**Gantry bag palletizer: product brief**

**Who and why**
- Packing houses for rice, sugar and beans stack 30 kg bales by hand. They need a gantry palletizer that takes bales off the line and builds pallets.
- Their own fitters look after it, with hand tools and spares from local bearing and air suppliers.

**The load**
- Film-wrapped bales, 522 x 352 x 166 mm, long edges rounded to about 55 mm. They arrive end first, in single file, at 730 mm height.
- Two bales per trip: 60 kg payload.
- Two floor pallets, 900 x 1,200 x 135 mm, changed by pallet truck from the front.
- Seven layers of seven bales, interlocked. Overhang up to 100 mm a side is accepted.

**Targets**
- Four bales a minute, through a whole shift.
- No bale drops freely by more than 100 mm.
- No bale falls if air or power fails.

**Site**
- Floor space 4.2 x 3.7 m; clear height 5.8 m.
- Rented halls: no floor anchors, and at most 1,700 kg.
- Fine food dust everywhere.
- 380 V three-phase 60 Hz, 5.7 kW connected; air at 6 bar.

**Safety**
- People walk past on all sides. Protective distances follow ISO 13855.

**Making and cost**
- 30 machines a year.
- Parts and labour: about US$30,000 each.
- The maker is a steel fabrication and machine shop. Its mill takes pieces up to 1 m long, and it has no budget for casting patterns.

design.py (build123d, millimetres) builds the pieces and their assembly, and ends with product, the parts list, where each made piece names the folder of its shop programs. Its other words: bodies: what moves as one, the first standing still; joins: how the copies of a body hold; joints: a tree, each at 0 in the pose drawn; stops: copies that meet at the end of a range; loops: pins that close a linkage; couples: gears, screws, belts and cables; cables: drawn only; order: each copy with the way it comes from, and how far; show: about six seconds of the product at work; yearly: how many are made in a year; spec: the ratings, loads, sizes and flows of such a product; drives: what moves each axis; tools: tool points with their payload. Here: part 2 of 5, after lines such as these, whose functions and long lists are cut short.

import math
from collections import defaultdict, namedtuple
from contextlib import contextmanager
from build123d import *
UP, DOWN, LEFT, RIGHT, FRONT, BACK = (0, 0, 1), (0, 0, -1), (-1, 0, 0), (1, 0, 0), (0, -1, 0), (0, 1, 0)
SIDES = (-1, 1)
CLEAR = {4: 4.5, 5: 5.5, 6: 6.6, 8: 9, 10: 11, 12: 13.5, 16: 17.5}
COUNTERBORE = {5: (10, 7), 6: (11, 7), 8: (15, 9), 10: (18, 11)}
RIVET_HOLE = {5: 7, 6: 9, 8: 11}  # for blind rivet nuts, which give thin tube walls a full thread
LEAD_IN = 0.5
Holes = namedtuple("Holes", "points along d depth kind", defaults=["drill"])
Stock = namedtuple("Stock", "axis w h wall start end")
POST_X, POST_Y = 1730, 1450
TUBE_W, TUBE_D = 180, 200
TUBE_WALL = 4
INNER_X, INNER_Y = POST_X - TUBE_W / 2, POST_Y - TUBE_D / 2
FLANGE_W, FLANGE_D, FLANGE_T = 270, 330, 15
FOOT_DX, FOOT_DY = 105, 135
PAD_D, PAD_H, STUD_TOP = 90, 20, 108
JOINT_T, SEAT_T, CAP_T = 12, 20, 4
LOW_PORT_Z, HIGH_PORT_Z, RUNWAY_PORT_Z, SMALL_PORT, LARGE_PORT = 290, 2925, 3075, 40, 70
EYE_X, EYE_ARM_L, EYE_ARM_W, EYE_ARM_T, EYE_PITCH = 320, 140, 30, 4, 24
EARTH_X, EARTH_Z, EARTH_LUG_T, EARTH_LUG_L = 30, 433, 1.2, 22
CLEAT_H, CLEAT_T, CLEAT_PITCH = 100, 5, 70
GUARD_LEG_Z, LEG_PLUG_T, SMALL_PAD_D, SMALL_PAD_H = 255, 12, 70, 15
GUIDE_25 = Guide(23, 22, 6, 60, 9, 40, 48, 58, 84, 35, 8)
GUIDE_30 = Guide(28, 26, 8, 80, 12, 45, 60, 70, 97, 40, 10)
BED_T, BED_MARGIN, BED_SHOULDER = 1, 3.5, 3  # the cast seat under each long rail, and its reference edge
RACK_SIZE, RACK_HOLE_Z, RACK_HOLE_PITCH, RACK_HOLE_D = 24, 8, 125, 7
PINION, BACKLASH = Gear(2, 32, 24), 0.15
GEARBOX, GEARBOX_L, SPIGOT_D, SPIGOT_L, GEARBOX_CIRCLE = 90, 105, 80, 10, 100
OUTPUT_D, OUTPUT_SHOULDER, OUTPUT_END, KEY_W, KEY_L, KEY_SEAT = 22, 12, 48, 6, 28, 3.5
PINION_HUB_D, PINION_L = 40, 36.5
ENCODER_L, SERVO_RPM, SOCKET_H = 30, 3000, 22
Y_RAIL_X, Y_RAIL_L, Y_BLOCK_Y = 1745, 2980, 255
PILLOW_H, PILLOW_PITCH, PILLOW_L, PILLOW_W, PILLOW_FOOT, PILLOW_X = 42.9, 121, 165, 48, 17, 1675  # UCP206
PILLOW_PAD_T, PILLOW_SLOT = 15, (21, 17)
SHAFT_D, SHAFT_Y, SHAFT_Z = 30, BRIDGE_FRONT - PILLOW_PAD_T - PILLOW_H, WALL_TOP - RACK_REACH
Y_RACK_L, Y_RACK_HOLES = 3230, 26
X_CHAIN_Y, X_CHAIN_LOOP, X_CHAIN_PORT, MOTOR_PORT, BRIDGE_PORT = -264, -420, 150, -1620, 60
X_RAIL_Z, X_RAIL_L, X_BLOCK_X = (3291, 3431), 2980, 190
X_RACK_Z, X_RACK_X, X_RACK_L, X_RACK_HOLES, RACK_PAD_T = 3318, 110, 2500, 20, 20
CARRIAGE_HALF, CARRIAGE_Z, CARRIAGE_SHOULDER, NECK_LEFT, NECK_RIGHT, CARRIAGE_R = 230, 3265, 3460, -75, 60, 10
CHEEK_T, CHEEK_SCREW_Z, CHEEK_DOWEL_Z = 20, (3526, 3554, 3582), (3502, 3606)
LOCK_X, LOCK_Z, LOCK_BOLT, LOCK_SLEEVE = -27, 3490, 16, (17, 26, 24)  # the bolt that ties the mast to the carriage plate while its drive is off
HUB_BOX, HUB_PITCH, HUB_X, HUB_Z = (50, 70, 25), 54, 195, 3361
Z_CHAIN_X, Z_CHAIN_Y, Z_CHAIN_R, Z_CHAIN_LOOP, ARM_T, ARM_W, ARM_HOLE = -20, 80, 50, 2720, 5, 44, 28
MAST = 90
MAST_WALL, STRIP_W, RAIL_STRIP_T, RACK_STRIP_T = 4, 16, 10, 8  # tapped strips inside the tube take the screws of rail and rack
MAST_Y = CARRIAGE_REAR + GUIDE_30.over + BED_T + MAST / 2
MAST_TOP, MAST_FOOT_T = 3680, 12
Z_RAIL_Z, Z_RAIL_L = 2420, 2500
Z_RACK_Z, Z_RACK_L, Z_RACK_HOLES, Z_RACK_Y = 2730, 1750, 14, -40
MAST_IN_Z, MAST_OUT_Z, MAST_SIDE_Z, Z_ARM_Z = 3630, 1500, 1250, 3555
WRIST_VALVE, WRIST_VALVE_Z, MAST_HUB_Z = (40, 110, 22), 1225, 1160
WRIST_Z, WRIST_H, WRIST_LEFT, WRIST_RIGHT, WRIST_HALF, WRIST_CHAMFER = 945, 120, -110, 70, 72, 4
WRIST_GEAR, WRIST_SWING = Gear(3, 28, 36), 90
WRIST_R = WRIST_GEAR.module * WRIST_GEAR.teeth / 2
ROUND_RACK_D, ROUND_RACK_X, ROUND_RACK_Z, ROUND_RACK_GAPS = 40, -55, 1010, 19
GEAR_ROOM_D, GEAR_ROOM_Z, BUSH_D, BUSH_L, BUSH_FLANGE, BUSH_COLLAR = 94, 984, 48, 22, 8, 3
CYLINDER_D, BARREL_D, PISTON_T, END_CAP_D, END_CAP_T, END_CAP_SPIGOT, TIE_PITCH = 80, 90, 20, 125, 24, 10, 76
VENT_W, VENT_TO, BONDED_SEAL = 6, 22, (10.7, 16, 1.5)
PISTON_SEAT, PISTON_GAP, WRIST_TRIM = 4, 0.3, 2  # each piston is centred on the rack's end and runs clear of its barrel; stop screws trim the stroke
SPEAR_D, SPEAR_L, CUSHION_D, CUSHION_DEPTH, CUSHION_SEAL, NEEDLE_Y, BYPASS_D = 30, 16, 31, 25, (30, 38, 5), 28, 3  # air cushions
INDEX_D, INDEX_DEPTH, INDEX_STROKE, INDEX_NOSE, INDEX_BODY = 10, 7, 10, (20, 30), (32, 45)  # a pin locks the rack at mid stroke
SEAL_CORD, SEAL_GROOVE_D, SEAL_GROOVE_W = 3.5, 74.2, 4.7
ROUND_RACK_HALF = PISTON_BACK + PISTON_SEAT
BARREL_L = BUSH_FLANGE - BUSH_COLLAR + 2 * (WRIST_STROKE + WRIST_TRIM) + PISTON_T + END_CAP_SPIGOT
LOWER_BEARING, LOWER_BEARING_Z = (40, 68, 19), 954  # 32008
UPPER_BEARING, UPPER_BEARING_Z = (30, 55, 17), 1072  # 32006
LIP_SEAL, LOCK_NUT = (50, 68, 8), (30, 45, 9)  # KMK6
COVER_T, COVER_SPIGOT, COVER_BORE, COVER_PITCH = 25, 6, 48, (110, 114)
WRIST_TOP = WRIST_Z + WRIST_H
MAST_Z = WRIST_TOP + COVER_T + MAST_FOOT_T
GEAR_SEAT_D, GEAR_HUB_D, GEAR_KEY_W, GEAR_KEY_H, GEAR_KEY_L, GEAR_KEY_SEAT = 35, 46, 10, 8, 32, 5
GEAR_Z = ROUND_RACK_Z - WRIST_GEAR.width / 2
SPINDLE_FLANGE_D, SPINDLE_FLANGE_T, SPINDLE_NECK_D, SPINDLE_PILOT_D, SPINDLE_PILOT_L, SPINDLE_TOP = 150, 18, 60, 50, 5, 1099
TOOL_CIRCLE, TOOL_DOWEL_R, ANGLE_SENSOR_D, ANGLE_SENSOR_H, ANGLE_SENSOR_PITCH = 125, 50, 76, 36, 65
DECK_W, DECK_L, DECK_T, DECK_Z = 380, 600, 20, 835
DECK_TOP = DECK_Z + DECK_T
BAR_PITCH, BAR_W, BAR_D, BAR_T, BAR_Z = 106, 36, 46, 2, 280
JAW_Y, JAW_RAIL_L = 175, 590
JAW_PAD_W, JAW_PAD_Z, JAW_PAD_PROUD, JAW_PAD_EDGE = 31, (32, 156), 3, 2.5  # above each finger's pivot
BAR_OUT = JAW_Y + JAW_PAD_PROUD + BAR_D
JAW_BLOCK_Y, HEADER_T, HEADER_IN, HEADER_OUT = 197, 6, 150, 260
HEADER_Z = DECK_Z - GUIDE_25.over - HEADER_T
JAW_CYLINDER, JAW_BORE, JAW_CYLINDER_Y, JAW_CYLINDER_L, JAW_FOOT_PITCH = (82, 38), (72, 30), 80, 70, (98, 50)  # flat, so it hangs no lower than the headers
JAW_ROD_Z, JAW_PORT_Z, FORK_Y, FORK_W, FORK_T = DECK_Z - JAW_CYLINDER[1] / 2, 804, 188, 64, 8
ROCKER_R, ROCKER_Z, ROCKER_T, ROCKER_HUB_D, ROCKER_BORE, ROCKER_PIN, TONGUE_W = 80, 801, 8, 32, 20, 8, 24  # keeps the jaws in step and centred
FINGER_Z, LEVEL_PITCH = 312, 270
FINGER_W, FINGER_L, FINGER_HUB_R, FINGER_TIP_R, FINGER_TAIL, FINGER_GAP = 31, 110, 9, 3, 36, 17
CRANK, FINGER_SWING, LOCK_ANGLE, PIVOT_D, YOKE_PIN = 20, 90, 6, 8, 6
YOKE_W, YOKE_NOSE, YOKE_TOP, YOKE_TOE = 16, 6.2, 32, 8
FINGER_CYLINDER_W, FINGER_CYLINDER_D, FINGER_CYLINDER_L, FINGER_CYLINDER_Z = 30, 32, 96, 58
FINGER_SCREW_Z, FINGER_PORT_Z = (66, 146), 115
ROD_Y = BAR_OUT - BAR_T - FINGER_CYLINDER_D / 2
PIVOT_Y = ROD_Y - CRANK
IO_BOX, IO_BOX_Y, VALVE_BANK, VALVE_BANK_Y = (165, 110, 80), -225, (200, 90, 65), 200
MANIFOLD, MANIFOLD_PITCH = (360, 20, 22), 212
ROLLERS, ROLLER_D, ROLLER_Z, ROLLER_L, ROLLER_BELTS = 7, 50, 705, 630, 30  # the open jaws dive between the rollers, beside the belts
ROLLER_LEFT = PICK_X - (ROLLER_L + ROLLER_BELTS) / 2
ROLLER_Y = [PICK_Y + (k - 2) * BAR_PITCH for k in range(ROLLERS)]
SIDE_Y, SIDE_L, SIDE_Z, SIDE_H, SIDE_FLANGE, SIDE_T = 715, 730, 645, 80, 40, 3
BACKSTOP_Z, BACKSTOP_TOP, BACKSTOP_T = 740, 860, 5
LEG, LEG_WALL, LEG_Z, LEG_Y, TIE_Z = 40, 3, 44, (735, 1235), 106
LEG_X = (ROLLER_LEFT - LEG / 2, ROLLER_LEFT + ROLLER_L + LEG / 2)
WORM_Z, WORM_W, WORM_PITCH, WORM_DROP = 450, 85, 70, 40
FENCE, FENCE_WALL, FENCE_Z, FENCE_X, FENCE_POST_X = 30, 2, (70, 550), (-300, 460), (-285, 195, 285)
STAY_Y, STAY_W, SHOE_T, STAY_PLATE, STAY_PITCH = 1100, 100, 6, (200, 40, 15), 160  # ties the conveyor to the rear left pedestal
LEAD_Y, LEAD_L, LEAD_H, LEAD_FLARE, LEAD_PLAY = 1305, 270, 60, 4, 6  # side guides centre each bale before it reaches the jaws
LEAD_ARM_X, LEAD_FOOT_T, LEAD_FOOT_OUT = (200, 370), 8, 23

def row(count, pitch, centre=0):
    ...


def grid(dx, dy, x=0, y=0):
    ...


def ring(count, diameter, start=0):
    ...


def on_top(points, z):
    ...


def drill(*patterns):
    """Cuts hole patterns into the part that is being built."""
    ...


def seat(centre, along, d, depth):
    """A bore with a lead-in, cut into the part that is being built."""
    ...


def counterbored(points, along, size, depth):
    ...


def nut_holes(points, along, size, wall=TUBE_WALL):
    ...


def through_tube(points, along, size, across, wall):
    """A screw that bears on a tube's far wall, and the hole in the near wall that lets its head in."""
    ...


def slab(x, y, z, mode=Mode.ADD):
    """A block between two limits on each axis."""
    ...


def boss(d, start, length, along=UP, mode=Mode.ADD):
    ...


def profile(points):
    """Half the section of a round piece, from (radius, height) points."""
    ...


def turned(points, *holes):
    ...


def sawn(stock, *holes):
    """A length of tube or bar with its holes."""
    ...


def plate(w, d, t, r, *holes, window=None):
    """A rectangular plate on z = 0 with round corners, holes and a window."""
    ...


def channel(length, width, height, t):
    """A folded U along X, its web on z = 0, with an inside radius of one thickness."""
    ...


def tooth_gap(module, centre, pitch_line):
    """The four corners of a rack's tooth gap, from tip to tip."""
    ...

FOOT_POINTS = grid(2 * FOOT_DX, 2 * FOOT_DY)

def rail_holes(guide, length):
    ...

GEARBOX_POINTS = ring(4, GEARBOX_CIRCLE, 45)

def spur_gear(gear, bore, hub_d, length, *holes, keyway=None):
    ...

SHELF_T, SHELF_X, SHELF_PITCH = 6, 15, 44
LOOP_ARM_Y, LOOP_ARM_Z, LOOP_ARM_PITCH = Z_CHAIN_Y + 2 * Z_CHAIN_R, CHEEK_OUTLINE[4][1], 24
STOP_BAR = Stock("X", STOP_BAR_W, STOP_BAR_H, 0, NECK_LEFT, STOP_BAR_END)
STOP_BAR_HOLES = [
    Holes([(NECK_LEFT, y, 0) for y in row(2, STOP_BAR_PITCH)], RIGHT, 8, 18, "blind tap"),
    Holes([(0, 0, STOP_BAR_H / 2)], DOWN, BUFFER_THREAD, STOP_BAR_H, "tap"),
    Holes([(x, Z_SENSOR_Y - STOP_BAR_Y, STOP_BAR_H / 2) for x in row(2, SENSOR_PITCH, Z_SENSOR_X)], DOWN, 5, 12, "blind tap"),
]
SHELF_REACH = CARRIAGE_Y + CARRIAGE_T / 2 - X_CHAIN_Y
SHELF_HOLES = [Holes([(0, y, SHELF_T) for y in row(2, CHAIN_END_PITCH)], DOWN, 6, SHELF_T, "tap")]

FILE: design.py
def make_stop_bar():
    return sawn(STOP_BAR, *STOP_BAR_HOLES)


def make_lock_sleeve():
    """Keeps the lock bolt clear of the mast."""
    return annulus(*LOCK_SLEEVE)


def make_chain_shelf():
    with BuildPart() as part:
        with BuildSketch() as outline:
            Polygon((-20, -38), (20, -38), (35, SHELF_REACH + 10), (-35, SHELF_REACH + 10), align=None)
            fillet(outline.vertices(), 5)
        extrude(amount=SHELF_T)
        drill(Holes([(x, SHELF_REACH, SHELF_T) for x in row(2, SHELF_PITCH)], DOWN, CLEAR[6], SHELF_T), *SHELF_HOLES)
    return part.part


def cable_arm(reach, *holes):
    """An arm along -X from a round eye that holds one end of the mast's cable loop."""
    with BuildPart() as part:
        with BuildSketch():
            Circle(ARM_W / 2)
            Rectangle(reach, ARM_W, align=(Align.MAX, Align.CENTER))
            Circle(ARM_HOLE / 2, mode=Mode.SUBTRACT)
        extrude(amount=ARM_T)
        drill(*holes)
    return part.part


def make_loop_arm():
    reach = Z_CHAIN_X - NECK_LEFT + CHEEK_T
    return cable_arm(reach, Holes([(CHEEK_T / 2 - reach, y, ARM_T) for y in row(2, LOOP_ARM_PITCH)], DOWN, CLEAR[6], ARM_T))


# ================================================================ mast

MAST_TUBE = Stock("Z", MAST, MAST, MAST_WALL, MAST_Z, MAST_TOP)
Z_RAIL_SCREW_Z, Z_RACK_SCREW_Z = [Z_RAIL_Z + z for z in rail_holes(GUIDE_30, Z_RAIL_L)], row(Z_RACK_HOLES, RACK_HOLE_PITCH, Z_RACK_Z)
Z_RACK_SCREW_Y = Z_RACK_Y + RACK_HOLE_Z - MAST_Y
RAIL_STRIP = Stock("Z", STRIP_W, RAIL_STRIP_T, 0, Z_RAIL_SCREW_Z[0] - 20, MAST_TOP - 5)
RACK_STRIP = Stock("Z", RACK_STRIP_T, STRIP_W, 0, Z_RACK_SCREW_Z[0] - 20, MAST_TOP - 5)
RAIL_STRIP_HOLES = [Holes([(0, -RAIL_STRIP_T / 2, z) for z in Z_RAIL_SCREW_Z], BACK, 8, RAIL_STRIP_T, "tap")]
RACK_STRIP_HOLES = [Holes([(-RACK_STRIP_T / 2, 0, z) for z in Z_RACK_SCREW_Z], RIGHT, 6, RACK_STRIP_T, "tap")]
MAST_HOLES = [
    Holes([(0, -MAST / 2, z) for z in Z_RAIL_SCREW_Z], BACK, CLEAR[8], MAST_WALL),
    Holes([(-MAST / 2, Z_RACK_SCREW_Y, z) for z in Z_RACK_SCREW_Z], RIGHT, CLEAR[6], MAST_WALL),
    Holes([(-MAST / 2, 0, MAST_OUT_Z)], RIGHT, SMALL_PORT, MAST_WALL),
    Holes([(0, MAST / 2, MAST_IN_Z)], FRONT, SMALL_PORT, MAST_WALL),
    Holes([(LOCK_X, -MAST / 2, LOCK_Z)], BACK, CLEAR[LOCK_BOLT], MAST_WALL),
    Holes([(MAST / 2, 0, MAST_SIDE_Z)], LEFT, ARM_HOLE, MAST_WALL),
    nut_holes([(-MAST / 2, 0, z) for z in row(2, WRIST_VALVE[1] - 20, WRIST_VALVE_Z)], RIGHT, 5, MAST_WALL),
    nut_holes([(MAST / 2, 0, z) for z in row(2, HUB_PITCH, MAST_HUB_Z)], LEFT, 5, MAST_WALL),
]
COVER_POINTS = grid(*COVER_PITCH)


def make_mast():
    return sawn(MAST_TUBE, *MAST_HOLES)


def make_rail_strip():
    return sawn(RAIL_STRIP, *RAIL_STRIP_HOLES)


def make_rack_strip():
    return sawn(RACK_STRIP, *RACK_STRIP_HOLES)


def make_mast_foot():
    return plate(2 * WRIST_RIGHT, 2 * WRIST_HALF, MAST_FOOT_T, 6, Holes(on_top(COVER_POINTS, MAST_FOOT_T), DOWN, CLEAR[10] + 1, MAST_FOOT_T),
                 Holes([(0, 0, MAST_FOOT_T)], DOWN, ANGLE_SENSOR_D + 1, MAST_FOOT_T))


def make_mast_cap():
    return plate(MAST, MAST, CAP_T, 2 * MAST_WALL)


def make_mast_arm():
    return cable_arm(Z_CHAIN_Y - MAST_Y - MAST / 2)


# ================================================================ wrist
# Housing, cover and spindle are drawn about the mast's axis, at their height above the floor.

TIE_POINTS = grid(TIE_PITCH, TIE_PITCH)
LOWER_SEAT_TOP = LOWER_BEARING_Z + LOWER_BEARING[2]
LOWER_SEAT_BORE = 60
HOUSING_TOP_HOLES = [Holes(on_top(COVER_POINTS, WRIST_TOP), DOWN, 10, 20, "blind tap")]
housing_tie_holes = lambda s: Holes([(ROUND_RACK_X + x, s * WRIST_HALF, ROUND_RACK_Z + z) for x, z in TIE_POINTS], (0, -s, 0), 8, 18, "blind tap")
HOUSING_INDEX_HOLE = Holes([(WRIST_LEFT, 0, ROUND_RACK_Z)], RIGHT, INDEX_NOSE[0], INDEX_NOSE[1] + 4, "tap")
COVER_HOLES = [Holes(on_top(COVER_POINTS, WRIST_TOP + COVER_T), DOWN, CLEAR[10], COVER_T),
               Holes([(x, 0, WRIST_TOP + COVER_T) for x in row(2, ANGLE_SENSOR_PITCH)], DOWN, 4, 10, "blind tap")]
FIT, PRESS = 0.04, 0.03  # a sliding fit's play, taken off the shaft, and the interference of a bearing's ring


def housing_outline():
    with BuildSketch(Plane.XY.offset(WRIST_Z)) as outline:
        with Locations(((WRIST_LEFT + WRIST_RIGHT) / 2, 0)):
            Rectangle(WRIST_RIGHT - WRIST_LEFT, 2 * WRIST_HALF)
        chamfer(outline.vertices(), WRIST_CHAMFER)
    return outline.sketch


def cover_outline():
    with BuildSketch(Plane.XY.offset(WRIST_TOP)) as outline:
        Rectangle(2 * WRIST_RIGHT, 2 * WRIST_HALF)
        chamfer(outline.vertices(), WRIST_CHAMFER)
    return outline.sketch


def make_wrist_housing():
    with BuildPart() as part:
        extrude(housing_outline(), WRIST_H)
        seat((0, 0, WRIST_TOP), DOWN, GEAR_ROOM_D, WRIST_TOP - GEAR_ROOM_Z)
        seat((0, 0, WRIST_Z), UP, LOWER_BEARING[1] - PRESS, LOWER_SEAT_TOP - WRIST_Z)
        drill(Holes([(0, 0, WRIST_Z)], UP, LOWER_SEAT_BORE, WRIST_H))
        for s in SIDES:
            seat((ROUND_RACK_X, s * WRIST_HALF, ROUND_RACK_Z), (0, -s, 0), BUSH_D, WRIST_HALF + 1)
            drill(housing_tie_holes(s))
        drill(*HOUSING_TOP_HOLES, HOUSING_INDEX_HOLE)
    return part.part


def make_wrist_cover():
    with BuildPart() as part:
        extrude(cover_outline(), COVER_T)
        boss(GEAR_ROOM_D - FIT, (0, 0, WRIST_TOP), COVER_SPIGOT, DOWN)
        chamfer(part.edges().sort_by(Axis.Z)[0], LEAD_IN)
        seat((0, 0, WRIST_TOP + COVER_T), DOWN, UPPER_BEARING[1] - PRESS, WRIST_TOP + COVER_T - UPPER_BEARING_Z)
        drill(Holes([(0, 0, WRIST_TOP + COVER_T)], DOWN, COVER_BORE, COVER_T + COVER_SPIGOT), *COVER_HOLES)
    return part.part


def stepped(steps):
    """The outline of a shaft from (diameter, from, to) steps that get thinner, with a lead-in on each."""
    return [p for d, a, b in steps for p in ((d / 2, a), (d / 2, b - LEAD_IN), (d / 2 - LEAD_IN, b))]


NUT_Z = UPPER_BEARING_Z + UPPER_BEARING[2]
RELIEF_D, RELIEF_W = 27.6, 3
SPINDLE_STEPS = [(SPINDLE_FLANGE_D, DECK_TOP, DECK_TOP + SPINDLE_FLANGE_T), (SPINDLE_NECK_D, DECK_TOP + SPINDLE_FLANGE_T, WRIST_Z - 3),
                 (LIP_SEAL[0], WRIST_Z - 3, LOWER_BEARING_Z), (LOWER_BEARING[0] + PRESS, LOWER_BEARING_Z, GEAR_Z),
                 (GEAR_SEAT_D - FIT / 2, GEAR_Z, UPPER_BEARING_Z - 4), (UPPER_BEARING[0], UPPER_BEARING_Z - 4, SPINDLE_TOP)]
SPINDLE_PILOT = [(SPINDLE_PILOT_D / 2 - FIT / 2 - LEAD_IN, DECK_TOP - SPINDLE_PILOT_L), (SPINDLE_PILOT_D / 2 - FIT / 2, DECK_TOP - SPINDLE_PILOT_L + LEAD_IN), (SPINDLE_PILOT_D / 2 - FIT / 2, DECK_TOP)]
TOOL_POINTS = ring(6, TOOL_CIRCLE, 30)  # gripper flange: six M10 on 125 and a dowel
TOOL_DOWEL = (TOOL_DOWEL_R, 0)
SPINDLE_HOLES = [Holes(on_top(TOOL_POINTS, DECK_TOP), UP, 10, SPINDLE_FLANGE_T, "tap"), Holes([(*TOOL_DOWEL, DECK_TOP)], UP, 8, SPINDLE_FLANGE_T, "ream"),
                 Holes([(0, 0, SPINDLE_TOP)], DOWN, 6, 10, "blind tap")]
GEAR_KEY_Z, GEAR_KEY_R = ROUND_RACK_Z + 4, GEAR_SEAT_D / 2 - GEAR_KEY_SEAT
WRIST_PINION = (WRIST_GEAR, GEAR_SEAT_D, GEAR_HUB_D, UPPER_BEARING_Z - 0.5 - GEAR_Z)
WRIST_KEYWAY = (GEAR_KEY_W, GEAR_KEY_R + GEAR_KEY_H + 0.3)


def make_spindle():
    with BuildPart() as part:
        revolve(profile([(0, SPINDLE_PILOT[0][1]), *SPINDLE_PILOT, *stepped(SPINDLE_STEPS), (0, SPINDLE_TOP)]), Axis.Z)
        revolve(profile([(r, z) for r, z in ((RELIEF_D / 2, NUT_Z - 1), (20, NUT_Z - 1), (20, NUT_Z - 1 + RELIEF_W), (RELIEF_D / 2, NUT_Z - 1 + RELIEF_W))]), Axis.Z, mode=Mode.SUBTRACT)
        with BuildSketch(Plane((GEAR_KEY_R, 0, GEAR_KEY_Z), x_dir=UP, z_dir=RIGHT)):
            SlotOverall(GEAR_KEY_L, GEAR_KEY_W)
        extrude(amount=GEAR_KEY_H, mode=Mode.SUBTRACT)
        drill(*SPINDLE_HOLES)
    return part.part


def make_wrist_pinion():
    return spur_gear(*WRIST_PINION, keyway=WRIST_KEYWAY)


RACK_PITCH_LINE = -ROUND_RACK_X - WRIST_R
RACK_TIP = RACK_PITCH_LINE + WRIST_GEAR.module
RACK_FLAT = ROUND_RACK_GAPS * math.pi * WRIST_GEAR.module / 2 + 8
ROUND_RACK_R = (ROUND_RACK_D - 0.06) / 2
ROUND_RACK_HOLES = [Holes([(0, 0, s * ROUND_RACK_HALF)], (0, 0, -s), 10, 20, "blind tap") for s in SIDES]
RACK_INDEX_HOLE = Holes([(-ROUND_RACK_R, 0, 0)], RIGHT, INDEX_D, INDEX_DEPTH + 1, "blind ream")


def make_round_rack():
    """Along Z, with its teeth toward +X."""
    half, r = ROUND_RACK_HALF, ROUND_RACK_R
    with BuildPart() as part:
        revolve(profile([(0, -half), (r - 1, -half), (r, 1 - half), (r, half - 1), (r - 1, half), (0, half)]), Axis.Z)
        with BuildSketch(Plane.ZX):
            gaps = [p for z in row(ROUND_RACK_GAPS, math.pi * WRIST_GEAR.module) for p in tooth_gap(WRIST_GEAR.module, z, RACK_PITCH_LINE)]
            Polygon((-RACK_FLAT, RACK_TIP), *gaps, (RACK_FLAT, RACK_TIP), (RACK_FLAT, 2 * r), (-RACK_FLAT, 2 * r), align=None)
        extrude(amount=r, both=True, mode=Mode.SUBTRACT)
        drill(*ROUND_RACK_HOLES, RACK_INDEX_HOLE)
    return part.part


def seal_groove(r, middle):
    a, b = row(2, SEAL_GROOVE_W, middle)
    return [(r, a), (SEAL_GROOVE_D / 2, a), (SEAL_GROOVE_D / 2, b), (r, b)]


SLIDE_R, BUSH_R = (CYLINDER_D - 0.1) / 2, (BUSH_D + 0.04) / 2
BUSH_OUTSIDE = [(BUSH_R - LEAD_IN, -BUSH_L), (BUSH_R, LEAD_IN - BUSH_L), (BUSH_R, 0), (BARREL_D / 2, 0), (BARREL_D / 2, BUSH_COLLAR),
                (SLIDE_R, BUSH_COLLAR), (SLIDE_R, BUSH_FLANGE - LEAD_IN), (SLIDE_R - LEAD_IN, BUSH_FLANGE)]
PISTON_R, SPEAR_TOP = (CYLINDER_D - PISTON_GAP) / 2, PISTON_T + SPEAR_L
PISTON_OUTSIDE = [(PISTON_R - 1, 0), (PISTON_R, 1), *seal_groove(PISTON_R, PISTON_T / 2), (PISTON_R, PISTON_T - 1), (PISTON_R - 1, PISTON_T),
                  (SPEAR_D / 2, PISTON_T), (SPEAR_D / 2, SPEAR_TOP - 3), (SPEAR_D / 2 - 1, SPEAR_TOP)]
PISTON_INSIDE = [(ROUND_RACK_D / 2 + LEAD_IN, 0), (ROUND_RACK_D / 2, LEAD_IN), (ROUND_RACK_D / 2, PISTON_SEAT)]
CUSHION_FLOOR, CUSHION_SEAL_TOP = CUSHION_DEPTH - END_CAP_SPIGOT, CUSHION_SEAL[2] - END_CAP_SPIGOT
END_CAP_INSIDE = [(CUSHION_SEAL[1] / 2 + LEAD_IN, -END_CAP_SPIGOT), (CUSHION_SEAL[1] / 2, LEAD_IN - END_CAP_SPIGOT), (CUSHION_SEAL[1] / 2, CUSHION_SEAL_TOP),
                  (CUSHION_D / 2, CUSHION_SEAL_TOP), (CUSHION_D / 2, CUSHION_FLOOR)]
END_CAP_OUTSIDE = [(SLIDE_R - LEAD_IN, -END_CAP_SPIGOT), (SLIDE_R, LEAD_IN - END_CAP_SPIGOT), *seal_groove(SLIDE_R, -END_CAP_SPIGOT / 2), (SLIDE_R, 0),
                   (END_CAP_D / 2, 0), (END_CAP_D / 2, END_CAP_T - 1), (END_CAP_D / 2 - 1, END_CAP_T)]
RECESS_D, RECESS_BOSS_D, RECESS_DEPTH, TIE_SINK = 84, 30, 3, 14
PORT_Z, PORT_FLAT, AIR_WAY = 10, END_CAP_D / 2 - 2, 8
END_CAP_HOLES = [Holes(on_top(TIE_POINTS, END_CAP_T), DOWN, CLEAR[8], END_CAP_T), Holes(on_top(TIE_POINTS, END_CAP_T), DOWN, 14, TIE_SINK)]
NEEDLE_Z = END_CAP_T - RECESS_DEPTH
END_CAP_PORTS = [Holes([(0, PORT_FLAT, PORT_Z)], FRONT, 9.7, 9, "blind tap"), Holes([(0, PORT_FLAT, PORT_Z)], FRONT, AIR_WAY, PORT_FLAT - CUSHION_D / 2 + 2),
                 Holes([(0, NEEDLE_Y, -END_CAP_SPIGOT)], UP, BYPASS_D, END_CAP_SPIGOT + PORT_Z), Holes([(0, NEEDLE_Y, NEEDLE_Z)], DOWN, 5, 8, "tap"),
                 Holes([(0, 0, END_CAP_T)], DOWN, 12, END_CAP_T - CUSHION_FLOOR, "tap")]


def make_rack_bush():
    """The barrel clamps the collar to the housing. A groove on the unloaded side lets the air behind one piston cross the gear room to the other."""
    r = ROUND_RACK_D / 2
    with BuildPart() as part:
        revolve(profile([(r + LEAD_IN, -BUSH_L), *BUSH_OUTSIDE, (r + LEAD_IN, BUSH_FLANGE), (r, BUSH_FLANGE - LEAD_IN), (r, LEAD_IN - BUSH_L)]), Axis.Z)
        slab((0, VENT_TO), row(2, VENT_W), (-BUSH_L, BUSH_FLANGE), Mode.SUBTRACT)
    return part.part


def make_barrel():
    r, out = CYLINDER_D / 2, BARREL_D / 2
    return turned([(r + 1, 0), (out, 0), (out, BARREL_L), (r + 1, BARREL_L), (r, BARREL_L - 2), (r, 2)])


def make_piston():
    return turned([(0, PISTON_SEAT), *PISTON_INSIDE[::-1], *PISTON_OUTSIDE, (0, SPEAR_TOP)], Holes([(0, 0, SPEAR_TOP)], DOWN, CLEAR[10], SPEAR_TOP))


def make_end_cap():
    """The port opens into the cushion bore. The piston's spear shuts that for the last 14 mm, and the air ahead of it leaves past the needle."""
    with BuildPart() as part:
        revolve(profile([(0, CUSHION_FLOOR), *END_CAP_INSIDE[::-1], *END_CAP_OUTSIDE, (0, END_CAP_T)]), Axis.Z)
        with BuildSketch(Plane.XY.offset(END_CAP_T)):
            Circle(RECESS_D / 2)
            Circle(RECESS_BOSS_D / 2, mode=Mode.SUBTRACT)
        extrude(amount=-RECESS_DEPTH, mode=Mode.SUBTRACT)
        slab(row(2, END_CAP_D), (PORT_FLAT, END_CAP_D), (0, END_CAP_T), Mode.SUBTRACT)
        drill(*END_CAP_HOLES, *END_CAP_PORTS)
    return part.part


# ================================================================ gripper

JAW_FOOT_POINTS = grid(*JAW_FOOT_PITCH, 0, JAW_CYLINDER_Y + JAW_CYLINDER_L / 2)
IO_BOX_POINTS = [(x, IO_BOX_Y) for x in row(2, IO_BOX[0] - 24)]
VALVE_BANK_POINTS = [(x, VALVE_BANK_Y) for x in row(2, VALVE_BANK[0] - 24)]
DECK_WINDOW, DECK_WINDOWS, DECK_PILOT = (44, 220), grid(300, 290), SPINDLE_PILOT_L + 1
DECK_HOLES = [
    Holes([(s * BAR_PITCH, y, 0) for s in SIDES for y in rail_holes(GUIDE_25, JAW_RAIL_L)] + [(x, s * y, 0) for s in SIDES for x, y in JAW_FOOT_POINTS], UP, 6, DECK_T, "tap"),
    Holes(on_top(IO_BOX_POINTS + VALVE_BANK_POINTS, 0), UP, 5, DECK_T, "tap"),
    Holes(on_top(TOOL_POINTS, 0), UP, 10, DECK_T, "sink"),
    Holes([(*TOOL_DOWEL, 0)], UP, 8, DECK_T, "ream"),
    Holes([(0, 0, 0)], UP, 8, DECK_T - DECK_PILOT, "tap"),
]
HEADER_SCREWS = [p for s in SIDES for p in grid(GUIDE_25.holes, GUIDE_25.holes, s * BAR_PITCH, JAW_BLOCK_Y)]
MANIFOLD_Y = HEADER_OUT - MANIFOLD[1] / 2
HEADER_HOLES = [Holes([(x, MANIFOLD_Y, HEADER_T) for x in row(2, MANIFOLD_PITCH)], DOWN, 5, HEADER_T, "tap"), Holes([(ROCKER_R, 0, HEADER_T)], DOWN, ROCKER_PIN, HEADER_T, "ream")]
BAR_L, BAR_MID = HEADER_Z - BAR_Z, (HEADER_Z + BAR_Z) / 2
LEVELS = (FINGER_Z, FINGER_Z + LEVEL_PITCH)
BAR_PIVOT_HOLES = [Holes([(z - BAR_MID, -BAR_W / 2, BAR_OUT - PIVOT_Y) for z in LEVELS], BACK, PIVOT_D + 0.2, BAR_W)]
ROD_COLLAR_D, ROD_NECK_D, ROD_FLATS = 26, 20, 14
ROCKER_HOLES = [Holes([(0, 0, ROCKER_T)], DOWN, ROCKER_BORE, ROCKER_T, "ream")]
STUD_D, STUD_L = 40, DECK_Z - ROCKER_Z + 0.2
ROCKER_STUD = stepped([(STUD_D, 0, DECK_Z - ROCKER_Z - ROCKER_T), (ROCKER_BORE - 0.06, DECK_Z - ROCKER_Z - ROCKER_T, STUD_L)])
JAW_PAD_T = ROD_Y - FINGER_CYLINDER_D / 2 - JAW_Y
JAW_PAD_HOLES = counterbored([(z, 0, JAW_PAD_T) for z in FINGER_SCREW_Z], DOWN, 5, JAW_PAD_T)


def make_deck():
    with BuildPart() as part:
        with BuildSketch():
            RectangleRounded(DECK_W, DECK_L, 10)
            with Locations(*DECK_WINDOWS):
                RectangleRounded(*DECK_WINDOW, 12, mode=Mode.SUBTRACT)
        extrude(amount=DECK_T)
        boss(SPINDLE_PILOT_D, (0, 0, DECK_T), DECK_PILOT, DOWN, Mode.SUBTRACT)
        chamfer(part.edges(Select.LAST).filter_by(GeomType.CIRCLE).sort_by(Axis.Z)[-1], LEAD_IN)
        drill(*DECK_HOLES)
    return part.part


def make_jaw_header():
    """Its tongue reaches in to the rocker."""
    with BuildPart() as part:
        with BuildSketch() as outline:
            with Locations((0, HEADER_IN)):
                Rectangle(DECK_W - 10, HEADER_OUT - HEADER_IN, align=(Align.CENTER, Align.MIN))
            with Locations((ROCKER_R, -TONGUE_W / 2)):
                Rectangle(TONGUE_W, HEADER_OUT, align=(Align.CENTER, Align.MIN))
            fillet(outline.vertices(), 3)
        extrude(amount=HEADER_T)
        drill(Holes(on_top(HEADER_SCREWS, HEADER_T), DOWN, CLEAR[6], HEADER_T), *HEADER_HOLES)
    return part.part


def make_jaw_fork():
    """Takes the flats of the jaw cylinder's rod from below."""
    with BuildPart() as part:
        with BuildSketch():
            with Locations((0, HEADER_Z + HEADER_T - JAW_ROD_Z)):
                RectangleRounded(FORK_W, DECK_Z - HEADER_Z - HEADER_T - 6, 4, align=(Align.CENTER, Align.MIN))
            with Locations((0, -ROD_NECK_D / 2 - 3)):
                RectangleRounded(ROD_FLATS + 0.4, FORK_W, 2, align=(Align.CENTER, Align.MIN), mode=Mode.SUBTRACT)
        extrude(amount=FORK_T)
    return part.part


def make_rocker():
    """A fork at each end takes the pin of one jaw."""
    with BuildPart() as part:
        with BuildSketch():
            RectangleRounded(2 * ROCKER_R + 20, TONGUE_W - 2, 2)
            Circle(ROCKER_HUB_D / 2)
            with PolarLocations(ROCKER_R + 9, 2):
                SlotCenterToCenter(20, ROCKER_PIN + 0.2, mode=Mode.SUBTRACT)
        extrude(amount=ROCKER_T)
        drill(*ROCKER_HOLES)
    return part.part


def make_rocker_stud():
    """Its foot is on z = 0; it hangs under the deck."""
    return turned([(0, 0), *ROCKER_STUD, (0, STUD_L)], Holes([(0, 0, STUD_L)], DOWN, CLEAR[8], STUD_L))


def jaw_pad_outline():
    with BuildSketch() as outline:
        with Locations((sum(JAW_PAD_Z) / 2, 0)):
            RectangleRounded(JAW_PAD_Z[1] - JAW_PAD_Z[0], JAW_PAD_W, 4)
    return outline.sketch


def make_jaw_pad():
    """The smooth face that holds the bale's film off the bar's edges. Its back is on z = 0, and x runs up from the finger's pivot."""
    with BuildPart() as part:
        extrude(jaw_pad_outline(), JAW_PAD_T)
        chamfer(part.edges().group_by(Axis.Z)[-1], JAW_PAD_EDGE)
        drill(*JAW_PAD_HOLES)
    return part.part


def make_jaw_bar():
    """Along X with its web on z = 0; +X is up in the machine."""
    with BuildPart() as part:
        extrude(channel(BAR_L, BAR_W, BAR_D, BAR_T), BAR_L)
        drill(Holes([(z + dz - BAR_MID, 0, 0) for z in LEVELS for dz in FINGER_SCREW_Z], UP, CLEAR[5], BAR_T), *BAR_PIVOT_HOLES)
        with BuildSketch():
            with Locations(*[(z + FINGER_PORT_Z - BAR_MID, 0) for z in LEVELS]):
                SlotOverall(34, 14)
        extrude(amount=BAR_T, mode=Mode.SUBTRACT)
    return part.part


FINGER_ROOT, FINGER_SLOT, FINGER_THROAT = 6.5, YOKE_PIN + 0.1, 6
FINGER_BORE = PIVOT_D + 0.1  # leaves room for the hard anodising
FINGER_LOBE_R, FINGER_TAIL_PLANE = 6, Plane.XY.rotated((0, 0, -35))
# With the blade level, the slot lies only LOCK_ANGLE off the rod's line, so the load wedges the yoke against the bar's web and can't push it back.
SLOT_WAY = Vector(0, 1).rotate(Axis.Z, LOCK_ANGLE)
SLOT_FOOT = Vector(CRANK, -CRANK)  # the pin's place with the finger shut, and again with it open
SLOT_OFFSET = SLOT_FOOT.cross(SLOT_WAY).Z
SLOT_TRAVEL = -SLOT_FOOT.dot(SLOT_WAY) - math.sqrt(CRANK ** 2 - SLOT_OFFSET ** 2)
FINGER_SLOT_ENDS = (SLOT_FOOT - SLOT_WAY * 0.5, SLOT_FOOT + SLOT_WAY * (SLOT_TRAVEL + 0.5))


def taper(a, a_r, b, b_r):
    """Two circles and what lies between their tangents."""
    lean = math.degrees(math.acos((a_r - b_r) / (b - a).length))
    left, right = [(b - a).normalized().rotate(Axis.Z, s * lean) for s in SIDES]
    with BuildSketch() as outline:
        for centre, r in ((a, a_r), (b, b_r)):
            with Locations(centre):
                Circle(r)
        Polygon(a + left * a_r, b + left * b_r, b + right * b_r, a + right * a_r, align=None)
    return outline.sketch


def finger_outline():
    """About the pivot: the blade lies along -X with a level top, and the tail hangs round the slot."""
    pivot, tip = Vector(0, 0), Vector(FINGER_TIP_R - FINGER_L, FINGER_HUB_R - FINGER_TIP_R)
    far, near = FINGER_SLOT_ENDS
    with BuildSketch() as outline:
        add(taper(pivot, FINGER_HUB_R, tip, FINGER_TIP_R))
        for end in FINGER_SLOT_ENDS:
            add(taper(pivot, FINGER_HUB_R, end, FINGER_LOBE_R))
        add(taper(far, FINGER_LOBE_R, near, FINGER_LOBE_R))
        fillet(outline.vertices().sort_by_distance((-4, -FINGER_HUB_R))[0], FINGER_ROOT)
    return outline.sketch


def make_finger():
    far, near = FINGER_SLOT_ENDS
    with BuildPart() as part:
        extrude(finger_outline(), FINGER_W)
        with BuildSketch():
            SlotCenterPoint((far + near) / 2, near, FINGER_SLOT)
        extrude(amount=FINGER_W, mode=Mode.SUBTRACT)
        with Locations(FINGER_TAIL_PLANE * Pos(FINGER_THROAT, 0, FINGER_W / 2)):
            Box(FINGER_TAIL, 4 * FINGER_HUB_R, FINGER_GAP, align=(Align.MIN, Align.CENTER, Align.CENTER), mode=Mode.SUBTRACT)
        drill(Holes([(0, 0, FINGER_W)], DOWN, FINGER_BORE, FINGER_W))
    return part.part


YOKE_HEEL = FINGER_CYLINDER_D / 2 - 0.2  # slides on the bar's web and takes the side thrust off the rod
YOKE = Stock("Z", YOKE_NOSE + YOKE_HEEL, YOKE_W, 0, -YOKE_TOE, YOKE_TOP)
YOKE_HOLES = [Holes([(0, 0, YOKE_TOP)], DOWN, 8, 14, "blind tap"), Holes([(0, -YOKE_W / 2, 0)], BACK, YOKE_PIN, YOKE_W, "ream")]


def make_yoke():
    with BuildPart() as part:
        slab((-YOKE_NOSE, YOKE_HEEL), row(2, YOKE_W), (-YOKE_TOE, YOKE_TOP))
        drill(*YOKE_HOLES)
    return part.part


# ================================================================ pick conveyor

SIDE_MID = SIDE_Y + SIDE_L / 2
LEG_TUBE = Stock("Z", LEG, LEG, LEG_WALL, LEG_Z, SIDE_Z)
FRONT_LEG_HOLES = [*through_tube([(-LEG / 2, 0, z) for z in row(2, WORM_PITCH, WORM_Z)], RIGHT, 8, LEG, LEG_WALL), nut_holes([(0, -LEG / 2, z) for z in FENCE_Z], BACK, 6, LEG_WALL)]
CROSS_TIE = Stock("X", LEG, LEG, LEG_WALL, ROLLER_LEFT, ROLLER_LEFT + ROLLER_L)
LONG_TIE = Stock("Y", LEG, LEG, LEG_WALL, LEG_Y[0] + LEG / 2, LEG_Y[1] - LEG / 2)
LONG_TIE_HOLES = through_tube([(LEG / 2, y, 0) for y in row(2, STAY_PITCH, STAY_Y)], LEFT, 8, LEG, LEG_WALL)
FENCE_BAR = Stock("X", FENCE, FENCE, FENCE_WALL, *FENCE_X)
FENCE_BAR_HOLES = through_tube([(x, -FENCE / 2, 0) for x in LEG_X], BACK, 6, FENCE, FENCE_WALL)
FENCE_POST = Stock("Z", FENCE, FENCE, FENCE_WALL, FENCE_Z[0] + FENCE / 2, FENCE_Z[1] - FENCE / 2)
BALE_EYE_Y, BALE_EYE_OUT = ROLLER_Y[0], 26  # over the first roller, ahead of the jaws
STAY = Stock("X", STAY_W, LEG, LEG_WALL, 40 - INNER_X, ROLLER_LEFT - LEG - STAY_PLATE[2])
STAY_PLATE_HOLES = [Holes([(x, 0, STAY_PLATE[2]) for x in row(2, STAY_PITCH)], DOWN, 8, STAY_PLATE[2], "tap")]
SHOE_POINTS = [(x, y) for x, y in FOOT_POINTS if x > 0]
LEAD_BAR = Stock("Y", LEAD_H, FENCE, FENCE_WALL, -LEAD_L / 2, LEAD_L / 2)
LEAD_ARM = Stock("X", FENCE, FENCE, FENCE_WALL, *LEAD_ARM_X)
LEAD_FOOT_POINTS = [(0, y) for y in row(2, CLEAT_PITCH)]


def flange_holes(side):
    along = lambda pitch, y, out: [(x, SIDE_H / 2, out) for x in row(2, pitch, side * (y - SIDE_MID))]
    eye = Holes(along(EYE_PITCH, BALE_EYE_Y, BALE_EYE_OUT), FRONT, CLEAR[4], SIDE_T)
    return [Holes(along(CLEAT_PITCH, LEAD_Y, LEAD_FOOT_OUT), FRONT, CLEAR[8], SIDE_T)] + [eye] * (side < 0)


def conveyor_side(side):
    """Along X with its web on z = 0; +Y is up in the machine."""
    with BuildPart() as part:
        extrude(channel(SIDE_L, SIDE_H, SIDE_FLANGE, SIDE_T), SIDE_L)
        drill(Holes([(side * (y - SIDE_MID), ROLLER_Z - SIDE_Z - SIDE_H / 2, 0) for y in ROLLER_Y], UP, CLEAR[8], SIDE_T), *flange_holes(side))
    return part.part


def make_left_side():
    return conveyor_side(-1)


def make_right_side():
    return conveyor_side(1)


def make_backstop():
    height = BACKSTOP_TOP - SIDE_Z
    with BuildPart() as part:
        with BuildSketch() as outline:
            Rectangle(ROLLER_L + 2 * SIDE_FLANGE, height)
            with Locations((0, -height / 2)):
                Rectangle(ROLLER_L - 20, 2 * (BACKSTOP_Z - SIDE_Z), mode=Mode.SUBTRACT)
            fillet(outline.vertices(), 6)
        extrude(amount=BACKSTOP_T)
    return part.part


def make_stay():
    return sawn(STAY)


def make_stay_plate():
    return plate(*STAY_PLATE, 4, *STAY_PLATE_HOLES)

def make_stay_shoe():
    """About the post's axis. It lies on the foot plate, under the lock nuts of the two inner feet."""
    ear, notch, front, rear = FOOT_DX - 25, TUBE_W / 2 + 8, STAY_Y - POST_Y - STAY_W / 2 - 10, FLANGE_D / 2
    with BuildPart() as part:
        with BuildSketch() as outline:
            Polygon((ear, front), (ear + 180, front), (ear + 180, front + STAY_W + 20), (ear + 80, rear), (ear, rear), align=None)
            Rectangle(2 * notch, TUBE_D + 16, mode=Mode.SUBTRACT)
            fillet(outline.vertices(), 5)
        extrude(amount=SHOE_T)
        drill(Holes(on_top(SHOE_POINTS, SHOE_T), DOWN, 21, SHOE_T))
    return part.part


def make_side_guide():
    return sawn(LEAD_BAR)


def make_guide_arm():
    return sawn(LEAD_ARM)


def make_guide_foot():
    return plate(FENCE, CLEAT_H, LEAD_FOOT_T, 4, Holes(on_top(LEAD_FOOT_POINTS, LEAD_FOOT_T), DOWN, CLEAR[8], LEAD_FOOT_T))


def make_front_leg():
    return sawn(LEG_TUBE, *FRONT_LEG_HOLES)


def make_rear_leg():
    return sawn(LEG_TUBE)


def make_cross_tie():
    return sawn(CROSS_TIE)


def make_long_tie():
    return sawn(LONG_TIE, *LONG_TIE_HOLES)


def make_fence_bar():
    return sawn(FENCE_BAR, *FENCE_BAR_HOLES)


def make_fence_post():
    return sawn(FENCE_POST)


# ================================================================ standard parts

CAP_HEAD = {4: (7, 3), 5: (8.5, 4), 6: (10, 5), 8: (13, 6), 10: (16, 8)}  # ISO 4762: head, key
HEXAGON = {4: (7, 2.8, 3.2), 6: (10, 4, 5.2), 8: (13, 5.3, 6.8), 10: (16, 6.4, 8.4), 12: (18, 7.5, 10.8), 16: (24, 10, 14.8), 20: (30, 12.5, 18)}  # flats, head, nut
BUTTON_HEAD = {5: (9.5, 2.75, 3), 6: (10.5, 3.3, 4)}  # ISO 7380: head, height, key
HEAVY_WASHER = (13, 30, 6)  # DIN 7349: bore, outside, thickness


def shank(d, length):
    return [(0, -length), (d / 2 - 0.6, -length), (d / 2, 0.6 - length), (d / 2, 0)]


def hexagon(flats, z, height, mode=Mode.ADD):
    with BuildSketch(Plane.XY.offset(z)) as six:
        RegularPolygon(flats / 2, 6, major_radius=False)
    extrude(six.sketch, height, mode=mode)


def make_cap_screw(d, length):
    head, key = CAP_HEAD[d]
    with BuildPart() as part:
        revolve(profile([*shank(d, length), (head / 2, 0), (head / 2, d), (0, d)]), Axis.Z)
        hexagon(key, d / 2, d, Mode.SUBTRACT)
    return part.part


def make_hex_bolt(d, length):
    flats, height, _ = HEXAGON[d]
    with BuildPart() as part:
        revolve(profile([*shank(d, length), (0, 0)]), Axis.Z)
        hexagon(flats, 0, height)
    return part.part


def make_button_screw(d, length):
    head, height, key = BUTTON_HEAD[d]
    with BuildPart() as part:
        revolve(profile([*shank(d, length), (head / 2, 0), (head / 2 - 0.4, 0.4 * height), (0.45 * d, height), (0, height)]), Axis.Z)
        hexagon(key, height / 3, height, Mode.SUBTRACT)
    return part.part


def make_sunk_screw(d, length):
    with BuildPart() as part:
        revolve(profile([*shank(d, length)[:-1], (d / 2, -0.62 * d), (1.12 * d, 0), (0, 0)]), Axis.Z)
        hexagon(0.6 * d, -0.4 * d, d, Mode.SUBTRACT)
    return part.part


def make_set_screw(d, length):
    with BuildPart() as part:
        revolve(profile([*shank(d, length), (0, 0)]), Axis.Z)
        hexagon(d / 2, -d / 2, d, Mode.SUBTRACT)
    return part.part


def make_nut(d):
    flats, _, height = HEXAGON[d]
    with BuildPart() as part:
        hexagon(flats, 0, height)
        drill(Holes([(0, 0, height)], DOWN, d, height))
    return part.part


def make_dowel(d, length):
    return turned([(0, 0), (d / 2 - 0.6, 0), (d / 2, 0.6), (d / 2, length - 0.6), (d / 2 - 0.6, length), (0, length)])


def annulus(bore, outside, height):
    return turned([(bore / 2, 0), (outside / 2, 0), (outside / 2, height), (bore / 2, height)])


def make_heavy_washer():
    return annulus(*HEAVY_WASHER)


def make_bonded_seal():
    return annulus(*BONDED_SEAL)


def rivet_thread(d, wall):
    return Holes([(0, 0, -wall - 2)], DOWN, d, d + 1, "tap")


def rivet_nut(d, wall):
    r, end = RIVET_HOLE[d] / 2, -wall - 3 - d
    return turned([(d / 2 + 0.3, 0), (r, 0), (r, -wall), (r + 1.5, -wall), (r + 1.5, -wall - 1.5), (r, -wall - 1.5), (r, end), (d / 2, end), (d / 2, -wall - 2), (d / 2 + 0.3, -wall - 2)])


def make_earth_lug():
    """A ring terminal, with its barrel along +Y."""
    with BuildPart() as part:
        with BuildSketch():
            Circle(6)
            Rectangle(5, EARTH_LUG_L, align=(Align.CENTER, Align.MIN))
            Circle(3.2, mode=Mode.SUBTRACT)
        extrude(amount=EARTH_LUG_T)
        boss(6, (0, EARTH_LUG_L, 3.2), 10, FRONT)
    return part.part


def make_end_washer():
    return annulus(8.4, 28, 3)


def make_e_clip():
    with BuildPart() as part:
        with BuildSketch():
            Circle(6)
            Circle(3, mode=Mode.SUBTRACT)
            Rectangle(8, 5.2, align=(Align.MIN, Align.CENTER), mode=Mode.SUBTRACT)
        extrude(amount=0.7)
    return part.part


def make_pivot_pin():
    r, groove = PIVOT_D / 2 - 0.02, BAR_W + 0.5
    return turned([(0, -3), (6, -3), (6, 0), (r, 0), (r, groove), (3, groove), (3, groove + 0.75), (r, groove + 0.75), (r, groove + 2.7), (r - 0.8, groove + 3.5), (0, groove + 3.5)])


def make_o_ring():
    with BuildPart() as part:
        Torus((CYLINDER_D - SEAL_CORD) / 2, SEAL_CORD / 2)
    return part.part


def parallel_key(width, height, length):
    with BuildPart() as part:
        with BuildSketch():
            SlotOverall(length, width)
        extrude(amount=height)
    return part.part


def make_drive_key():
    return parallel_key(KEY_W, KEY_W, KEY_L)


def make_wrist_key():
    return parallel_key(GEAR_KEY_W, GEAR_KEY_H, GEAR_KEY_L)


def grommet(hole, wall, mouth=0):
    """Open, or closed by a diaphragm with that mouth; a closed one seals, and its waist is squeezed in the hole."""
    r = hole / 2
    waist = r + 0.6 * bool(mouth)
    lip = [(r - 3, 0), (mouth / 2, 0), (mouth / 2, 2)] if mouth else [(r - 3, 2)]
    return turned([*lip, (r + 4, 2), (r + 4, 0), (waist, 0), (waist, -wall), (r + 1.5, -wall), (r - 1, -wall - 3), (r - 3, -wall - 3)])


def make_small_diaphragm():
    return grommet(SMALL_PORT, TUBE_WALL, 20)


def make_large_diaphragm():
    return grommet(LARGE_PORT, TUBE_WALL, 16)


def make_small_grommet():
    return grommet(SMALL_PORT, TUBE_WALL)


def make_large_grommet():
    return grommet(LARGE_PORT, TUBE_WALL)


def make_bridge_grommet():
    return grommet(BRIDGE_PORT, TUBE_WALL)


def make_mast_grommet():
    return grommet(ARM_HOLE, MAST_WALL)


def make_arm_grommet():
    return grommet(ARM_HOLE, ARM_T)


# ================================================================ bought units

def foot_pad(d, height):
    return turned([(0, 0), (d / 2 - 2, 0), (d / 2, 2), (d / 2, 0.45 * height), (0.36 * d, 0.8 * height), (0.15 * d, height), (0, height)])


def foot_stud(d, start, top):
    with BuildPart() as part:
        hexagon(d + 2, start, 8)
        boss(d, (0, 0, start), top - start)
    return part.part


LONG_STUD_TOP, SHORT_STUD_TOP = GUARD_LEG_Z + 25, LEG_Z + 20


def make_foot_pad():
    return foot_pad(PAD_D, PAD_H)


def make_foot_stud():
    return foot_stud(20, PAD_H, STUD_TOP)


def make_guard_foot_pad():
    return foot_pad(SMALL_PAD_D, SMALL_PAD_H)


def make_guard_foot_stud():
    return foot_stud(12, SMALL_PAD_H, LONG_STUD_TOP)


def make_conveyor_foot():
    with BuildPart() as part:
        add(foot_pad(50, 10))
        add(foot_stud(12, 10, SHORT_STUD_TOP))
    return part.part


def rail_section(guide, play=0):
    w, h = guide.width / 2 + play, guide.height
    half = [(w, 0), (w, 0.28 * h), (w - 3, 0.42 * h), (w - 3, 0.58 * h - 2 * play), (w, 0.72 * h - 2 * play), (w, h - 2 + play), (w - 2, h + play)]
    return half + [(-y, z) for y, z in reversed(half)]


def profile_rail(guide, length):
    points = [(x, 0, guide.height) for x in rail_holes(guide, length)]
    with BuildPart() as part:
        with BuildSketch(Plane.YZ):
            Polygon(*rail_section(guide), align=None)
        extrude(amount=length / 2, both=True)
        drill(Holes(points, DOWN, CLEAR[guide.screw], guide.height), Holes(points, DOWN, COUNTERBORE[guide.screw][0], guide.sink))
    return part.part


def block_holes(guide):
    return Holes(on_top(grid(guide.holes, guide.holes), guide.over), DOWN, guide.screw, guide.thread, "tap")


def guide_block(guide):
    """A ball block with its end caps and wipers, drawn on its rail's base line."""
    with BuildPart() as part:
        slab(row(2, guide.body), row(2, guide.block_w), (6, guide.over))
        slab(row(2, guide.length), row(2, guide.block_w - 2), (6, guide.over - 2))
        with BuildSketch(Plane.YZ):
            Polygon(*rail_section(guide, 0.03), align=None)
        extrude(amount=guide.length, both=True, mode=Mode.SUBTRACT)
        drill(block_holes(guide))
    return part.part


def rail_bed(guide, length):
    """Under a rail whose base is z = 0. Steel-filled resin is cast between the bare steel and a ground master, which leaves a true seat and a reference edge.
    A pair of beds is cast from one master. The weldments are too long for the mill"""
    half = guide.width / 2
    with BuildPart() as part:
        slab(row(2, length), row(2, guide.width + 2 * BED_MARGIN), (-BED_T, 0))
        slab(row(2, length), (half, half + BED_MARGIN), (0, BED_SHOULDER))
        drill(Holes([(x, 0, 0) for x in rail_holes(guide, length)], DOWN, CLEAR[guide.screw], BED_T))
    return part.part


def make_runway_rail():
    return profile_rail(GUIDE_25, Y_RAIL_L)


def make_bridge_rail():
    return profile_rail(GUIDE_25, X_RAIL_L)


def make_jaw_rail():
    return profile_rail(GUIDE_25, JAW_RAIL_L)


def make_mast_rail():
    return profile_rail(GUIDE_30, Z_RAIL_L)


def make_guide_block():
    return guide_block(GUIDE_25)


def make_mast_block():
    return guide_block(GUIDE_30)


RACK_GRIP = RACK_SIZE - COUNTERBORE[6][1]


def rack(length, holes):
    """Along X with its back on z = 0, its mounting side on y = 0 and a tooth gap in its middle."""
    pitch = math.pi * PINION.module
    gaps = [p for x in row(2 * int(length / pitch / 2 - 0.5) + 1, pitch) for p in tooth_gap(PINION.module, x, RACK_SIZE - PINION.module)]
    with BuildPart() as part:
        with BuildSketch(Plane.XZ):
            Polygon((length / 2, 0), (length / 2, RACK_SIZE), *reversed(gaps), (-length / 2, RACK_SIZE), (-length / 2, 0), align=None)
        extrude(amount=RACK_SIZE, dir=BACK)
        points = [(x, RACK_SIZE, RACK_HOLE_Z) for x in row(holes, RACK_HOLE_PITCH)]
        drill(Holes(points, FRONT, RACK_HOLE_D, RACK_SIZE), Holes(points, FRONT, *COUNTERBORE[6]))
    return part.part


def make_runway_rack():
    return rack(Y_RACK_L, Y_RACK_HOLES)


def make_bridge_rack():
    return rack(X_RACK_L, X_RACK_HOLES)


def make_mast_rack():
    return rack(Z_RACK_L, Z_RACK_HOLES)


# A servo gearmotor has its mounting face on z = 0, its shaft along +Z, its power socket on the +Y side and its encoder socket on the rear end.
GEARBOX_THREADS = Holes(on_top(GEARBOX_POINTS, 0), DOWN, 8, 18, "tap")
OUTPUT_THREAD = Holes([(0, 0, OUTPUT_END)], DOWN, 8, 19, "tap")
KEY_Z, CARRIER_Z, ROTOR_SHAFT_D, SUN_L = (OUTPUT_SHOULDER + OUTPUT_END) / 2, -50, 20, 14


def square_body(size, corner, z, height):
    with BuildSketch(Plane.XY.offset(z)) as square:
        Rectangle(size, size)
        chamfer(square.vertices(), corner)
    extrude(square.sketch, height)


def power_socket(servo):
    return servo.flange / 5, servo.flange / 2 + SOCKET_H / 2, -GEARBOX_L - servo.length


def encoder_socket(servo):
    return -servo.flange / 8, 0, -GEARBOX_L - servo.length - servo.brake - ENCODER_L - 12


def gearbox(servo):
    with BuildPart() as part:
        square_body(GEARBOX, 5, -22, 22)
        boss(GEARBOX - 2, (0, 0, 0), GEARBOX_L, DOWN)
        square_body(max(servo.flange, GEARBOX), 7, -GEARBOX_L, 24)
        boss(SPIGOT_D - FIT, (0, 0, 0), SPIGOT_L)
        boss(PINION_HUB_D + 0.06, (0, 0, SPIGOT_L), 45, DOWN, Mode.SUBTRACT)
        boss(68, (0, 0, CARRIER_Z + 20.05), 45, DOWN, Mode.SUBTRACT)
        boss(ROTOR_SHAFT_D + 0.06, (0, 0, -GEARBOX_L), 40, UP, Mode.SUBTRACT)
        drill(GEARBOX_THREADS)
    return part.part


def gearbox_output():
    r, collar = OUTPUT_D / 2 - 0.01, PINION_HUB_D / 2
    with BuildPart() as part:
        revolve(profile([(0, CARRIER_Z + SUN_L + 1), (ROTOR_SHAFT_D / 2 + 0.5, CARRIER_Z + SUN_L + 1), (ROTOR_SHAFT_D / 2 + 0.5, CARRIER_Z), (32, CARRIER_Z), (32, CARRIER_Z + 20), (collar, CARRIER_Z + 20), (collar, OUTPUT_SHOULDER), (r, OUTPUT_SHOULDER),
                         (r, OUTPUT_END - 1), (r - 1, OUTPUT_END), (0, OUTPUT_END)]), Axis.Z)
        with BuildSketch(Plane((OUTPUT_D / 2 - KEY_SEAT, 0, KEY_Z), x_dir=UP, z_dir=RIGHT)):
            SlotOverall(KEY_L, KEY_W)
        extrude(amount=KEY_W, mode=Mode.SUBTRACT)
        drill(OUTPUT_THREAD)
    return part.part


def stator(servo):
    x, y, rear = power_socket(servo)
    with BuildPart() as part:
        square_body(servo.flange, 7, -GEARBOX_L - 12, 12)
        square_body(servo.flange - 2, 0.22 * servo.flange, rear, servo.length)
        for p in grid(0.79 * servo.flange, 0.79 * servo.flange):
            boss(servo.flange / 10, (*p, -GEARBOX_L - 12), 7, DOWN)
        slab(row(2, SOCKET_H, x), (y - SOCKET_H, y + SOCKET_H / 2), (rear + 12, rear + 40))
        boss(SOCKET_H - 2, (x, y + 0.5, rear), 12)
        boss(ROTOR_SHAFT_D + 0.06, (0, 0, rear), servo.length, UP, Mode.SUBTRACT)
        boss(servo.flange / 2 + 1, (0, 0, rear + 17.95), servo.length - 35.9, UP, Mode.SUBTRACT)
    return part.part


def rotor(servo):
    rear = -GEARBOX_L - servo.length
    with BuildPart() as part:
        boss(ROTOR_SHAFT_D, (0, 0, rear - servo.brake - 12), CARRIER_Z + SUN_L - rear + servo.brake + 12)
        boss(servo.flange / 2, (0, 0, rear + 18), servo.length - 36)
    return part.part


def encoder(servo):
    x, y, end = encoder_socket(servo)
    front = end + 12 + ENCODER_L
    with BuildPart() as part:
        boss(0.8 * servo.flange, (0, 0, front), ENCODER_L, DOWN)
        fillet(part.edges().sort_by(Axis.Z)[0], 5)
        boss(16, (x, y, end), 12)
        boss(ROTOR_SHAFT_D + 1, (0, 0, front), 13, DOWN, Mode.SUBTRACT)
    return part.part


def brake(servo):
    rear = -GEARBOX_L - servo.length
    with BuildPart() as part:
        square_body(servo.flange - 6, 0.22 * servo.flange, rear - servo.brake, servo.brake)
        boss(ROTOR_SHAFT_D + 0.2, (0, 0, rear), servo.brake, DOWN, Mode.SUBTRACT)
    return part.part


PILLOW_R, INSERT_R, INSERT_RACE_R, INSERT_RACE_W = 40, 21, 26, 18
PILLOW_SCREW = Holes([(0, INSERT_R, 17)], FRONT, 6, 8, "tap")


def make_pillow_block():
    """The shaft runs along Z; the foot is on the -X side."""
    with BuildPart() as part:
        slab((-PILLOW_H, PILLOW_FOOT - PILLOW_H), row(2, PILLOW_L), row(2, PILLOW_W))
        with BuildSketch():
            Circle(PILLOW_R)
            Polygon((PILLOW_FOOT - PILLOW_H, -44), (0, -PILLOW_R), (0, PILLOW_R), (PILLOW_FOOT - PILLOW_H, 44), align=None)
        extrude(amount=13, both=True)
        boss(2 * INSERT_R + 0.1, (0, 0, -PILLOW_W), 2 * PILLOW_W, UP, Mode.SUBTRACT)
        boss(2 * INSERT_RACE_R + 0.06, (0, 0, -INSERT_RACE_W / 2 - 0.03), INSERT_RACE_W + 0.06, UP, Mode.SUBTRACT)
        with BuildSketch(Plane.YZ.offset(-PILLOW_H)):
            with GridLocations(PILLOW_PITCH, 0, 2, 1):
                SlotOverall(*PILLOW_SLOT)
        extrude(amount=PILLOW_FOOT, mode=Mode.SUBTRACT)
    return part.part


def make_pillow_insert():
    r, half = SHAFT_D / 2 + 0.01, INSERT_RACE_W / 2
    return turned([(r, -16), (INSERT_R, -16), (INSERT_R, -half), (INSERT_RACE_R, -half), (INSERT_RACE_R, half), (INSERT_R, half), (INSERT_R, 22), (r, 22)], PILLOW_SCREW)
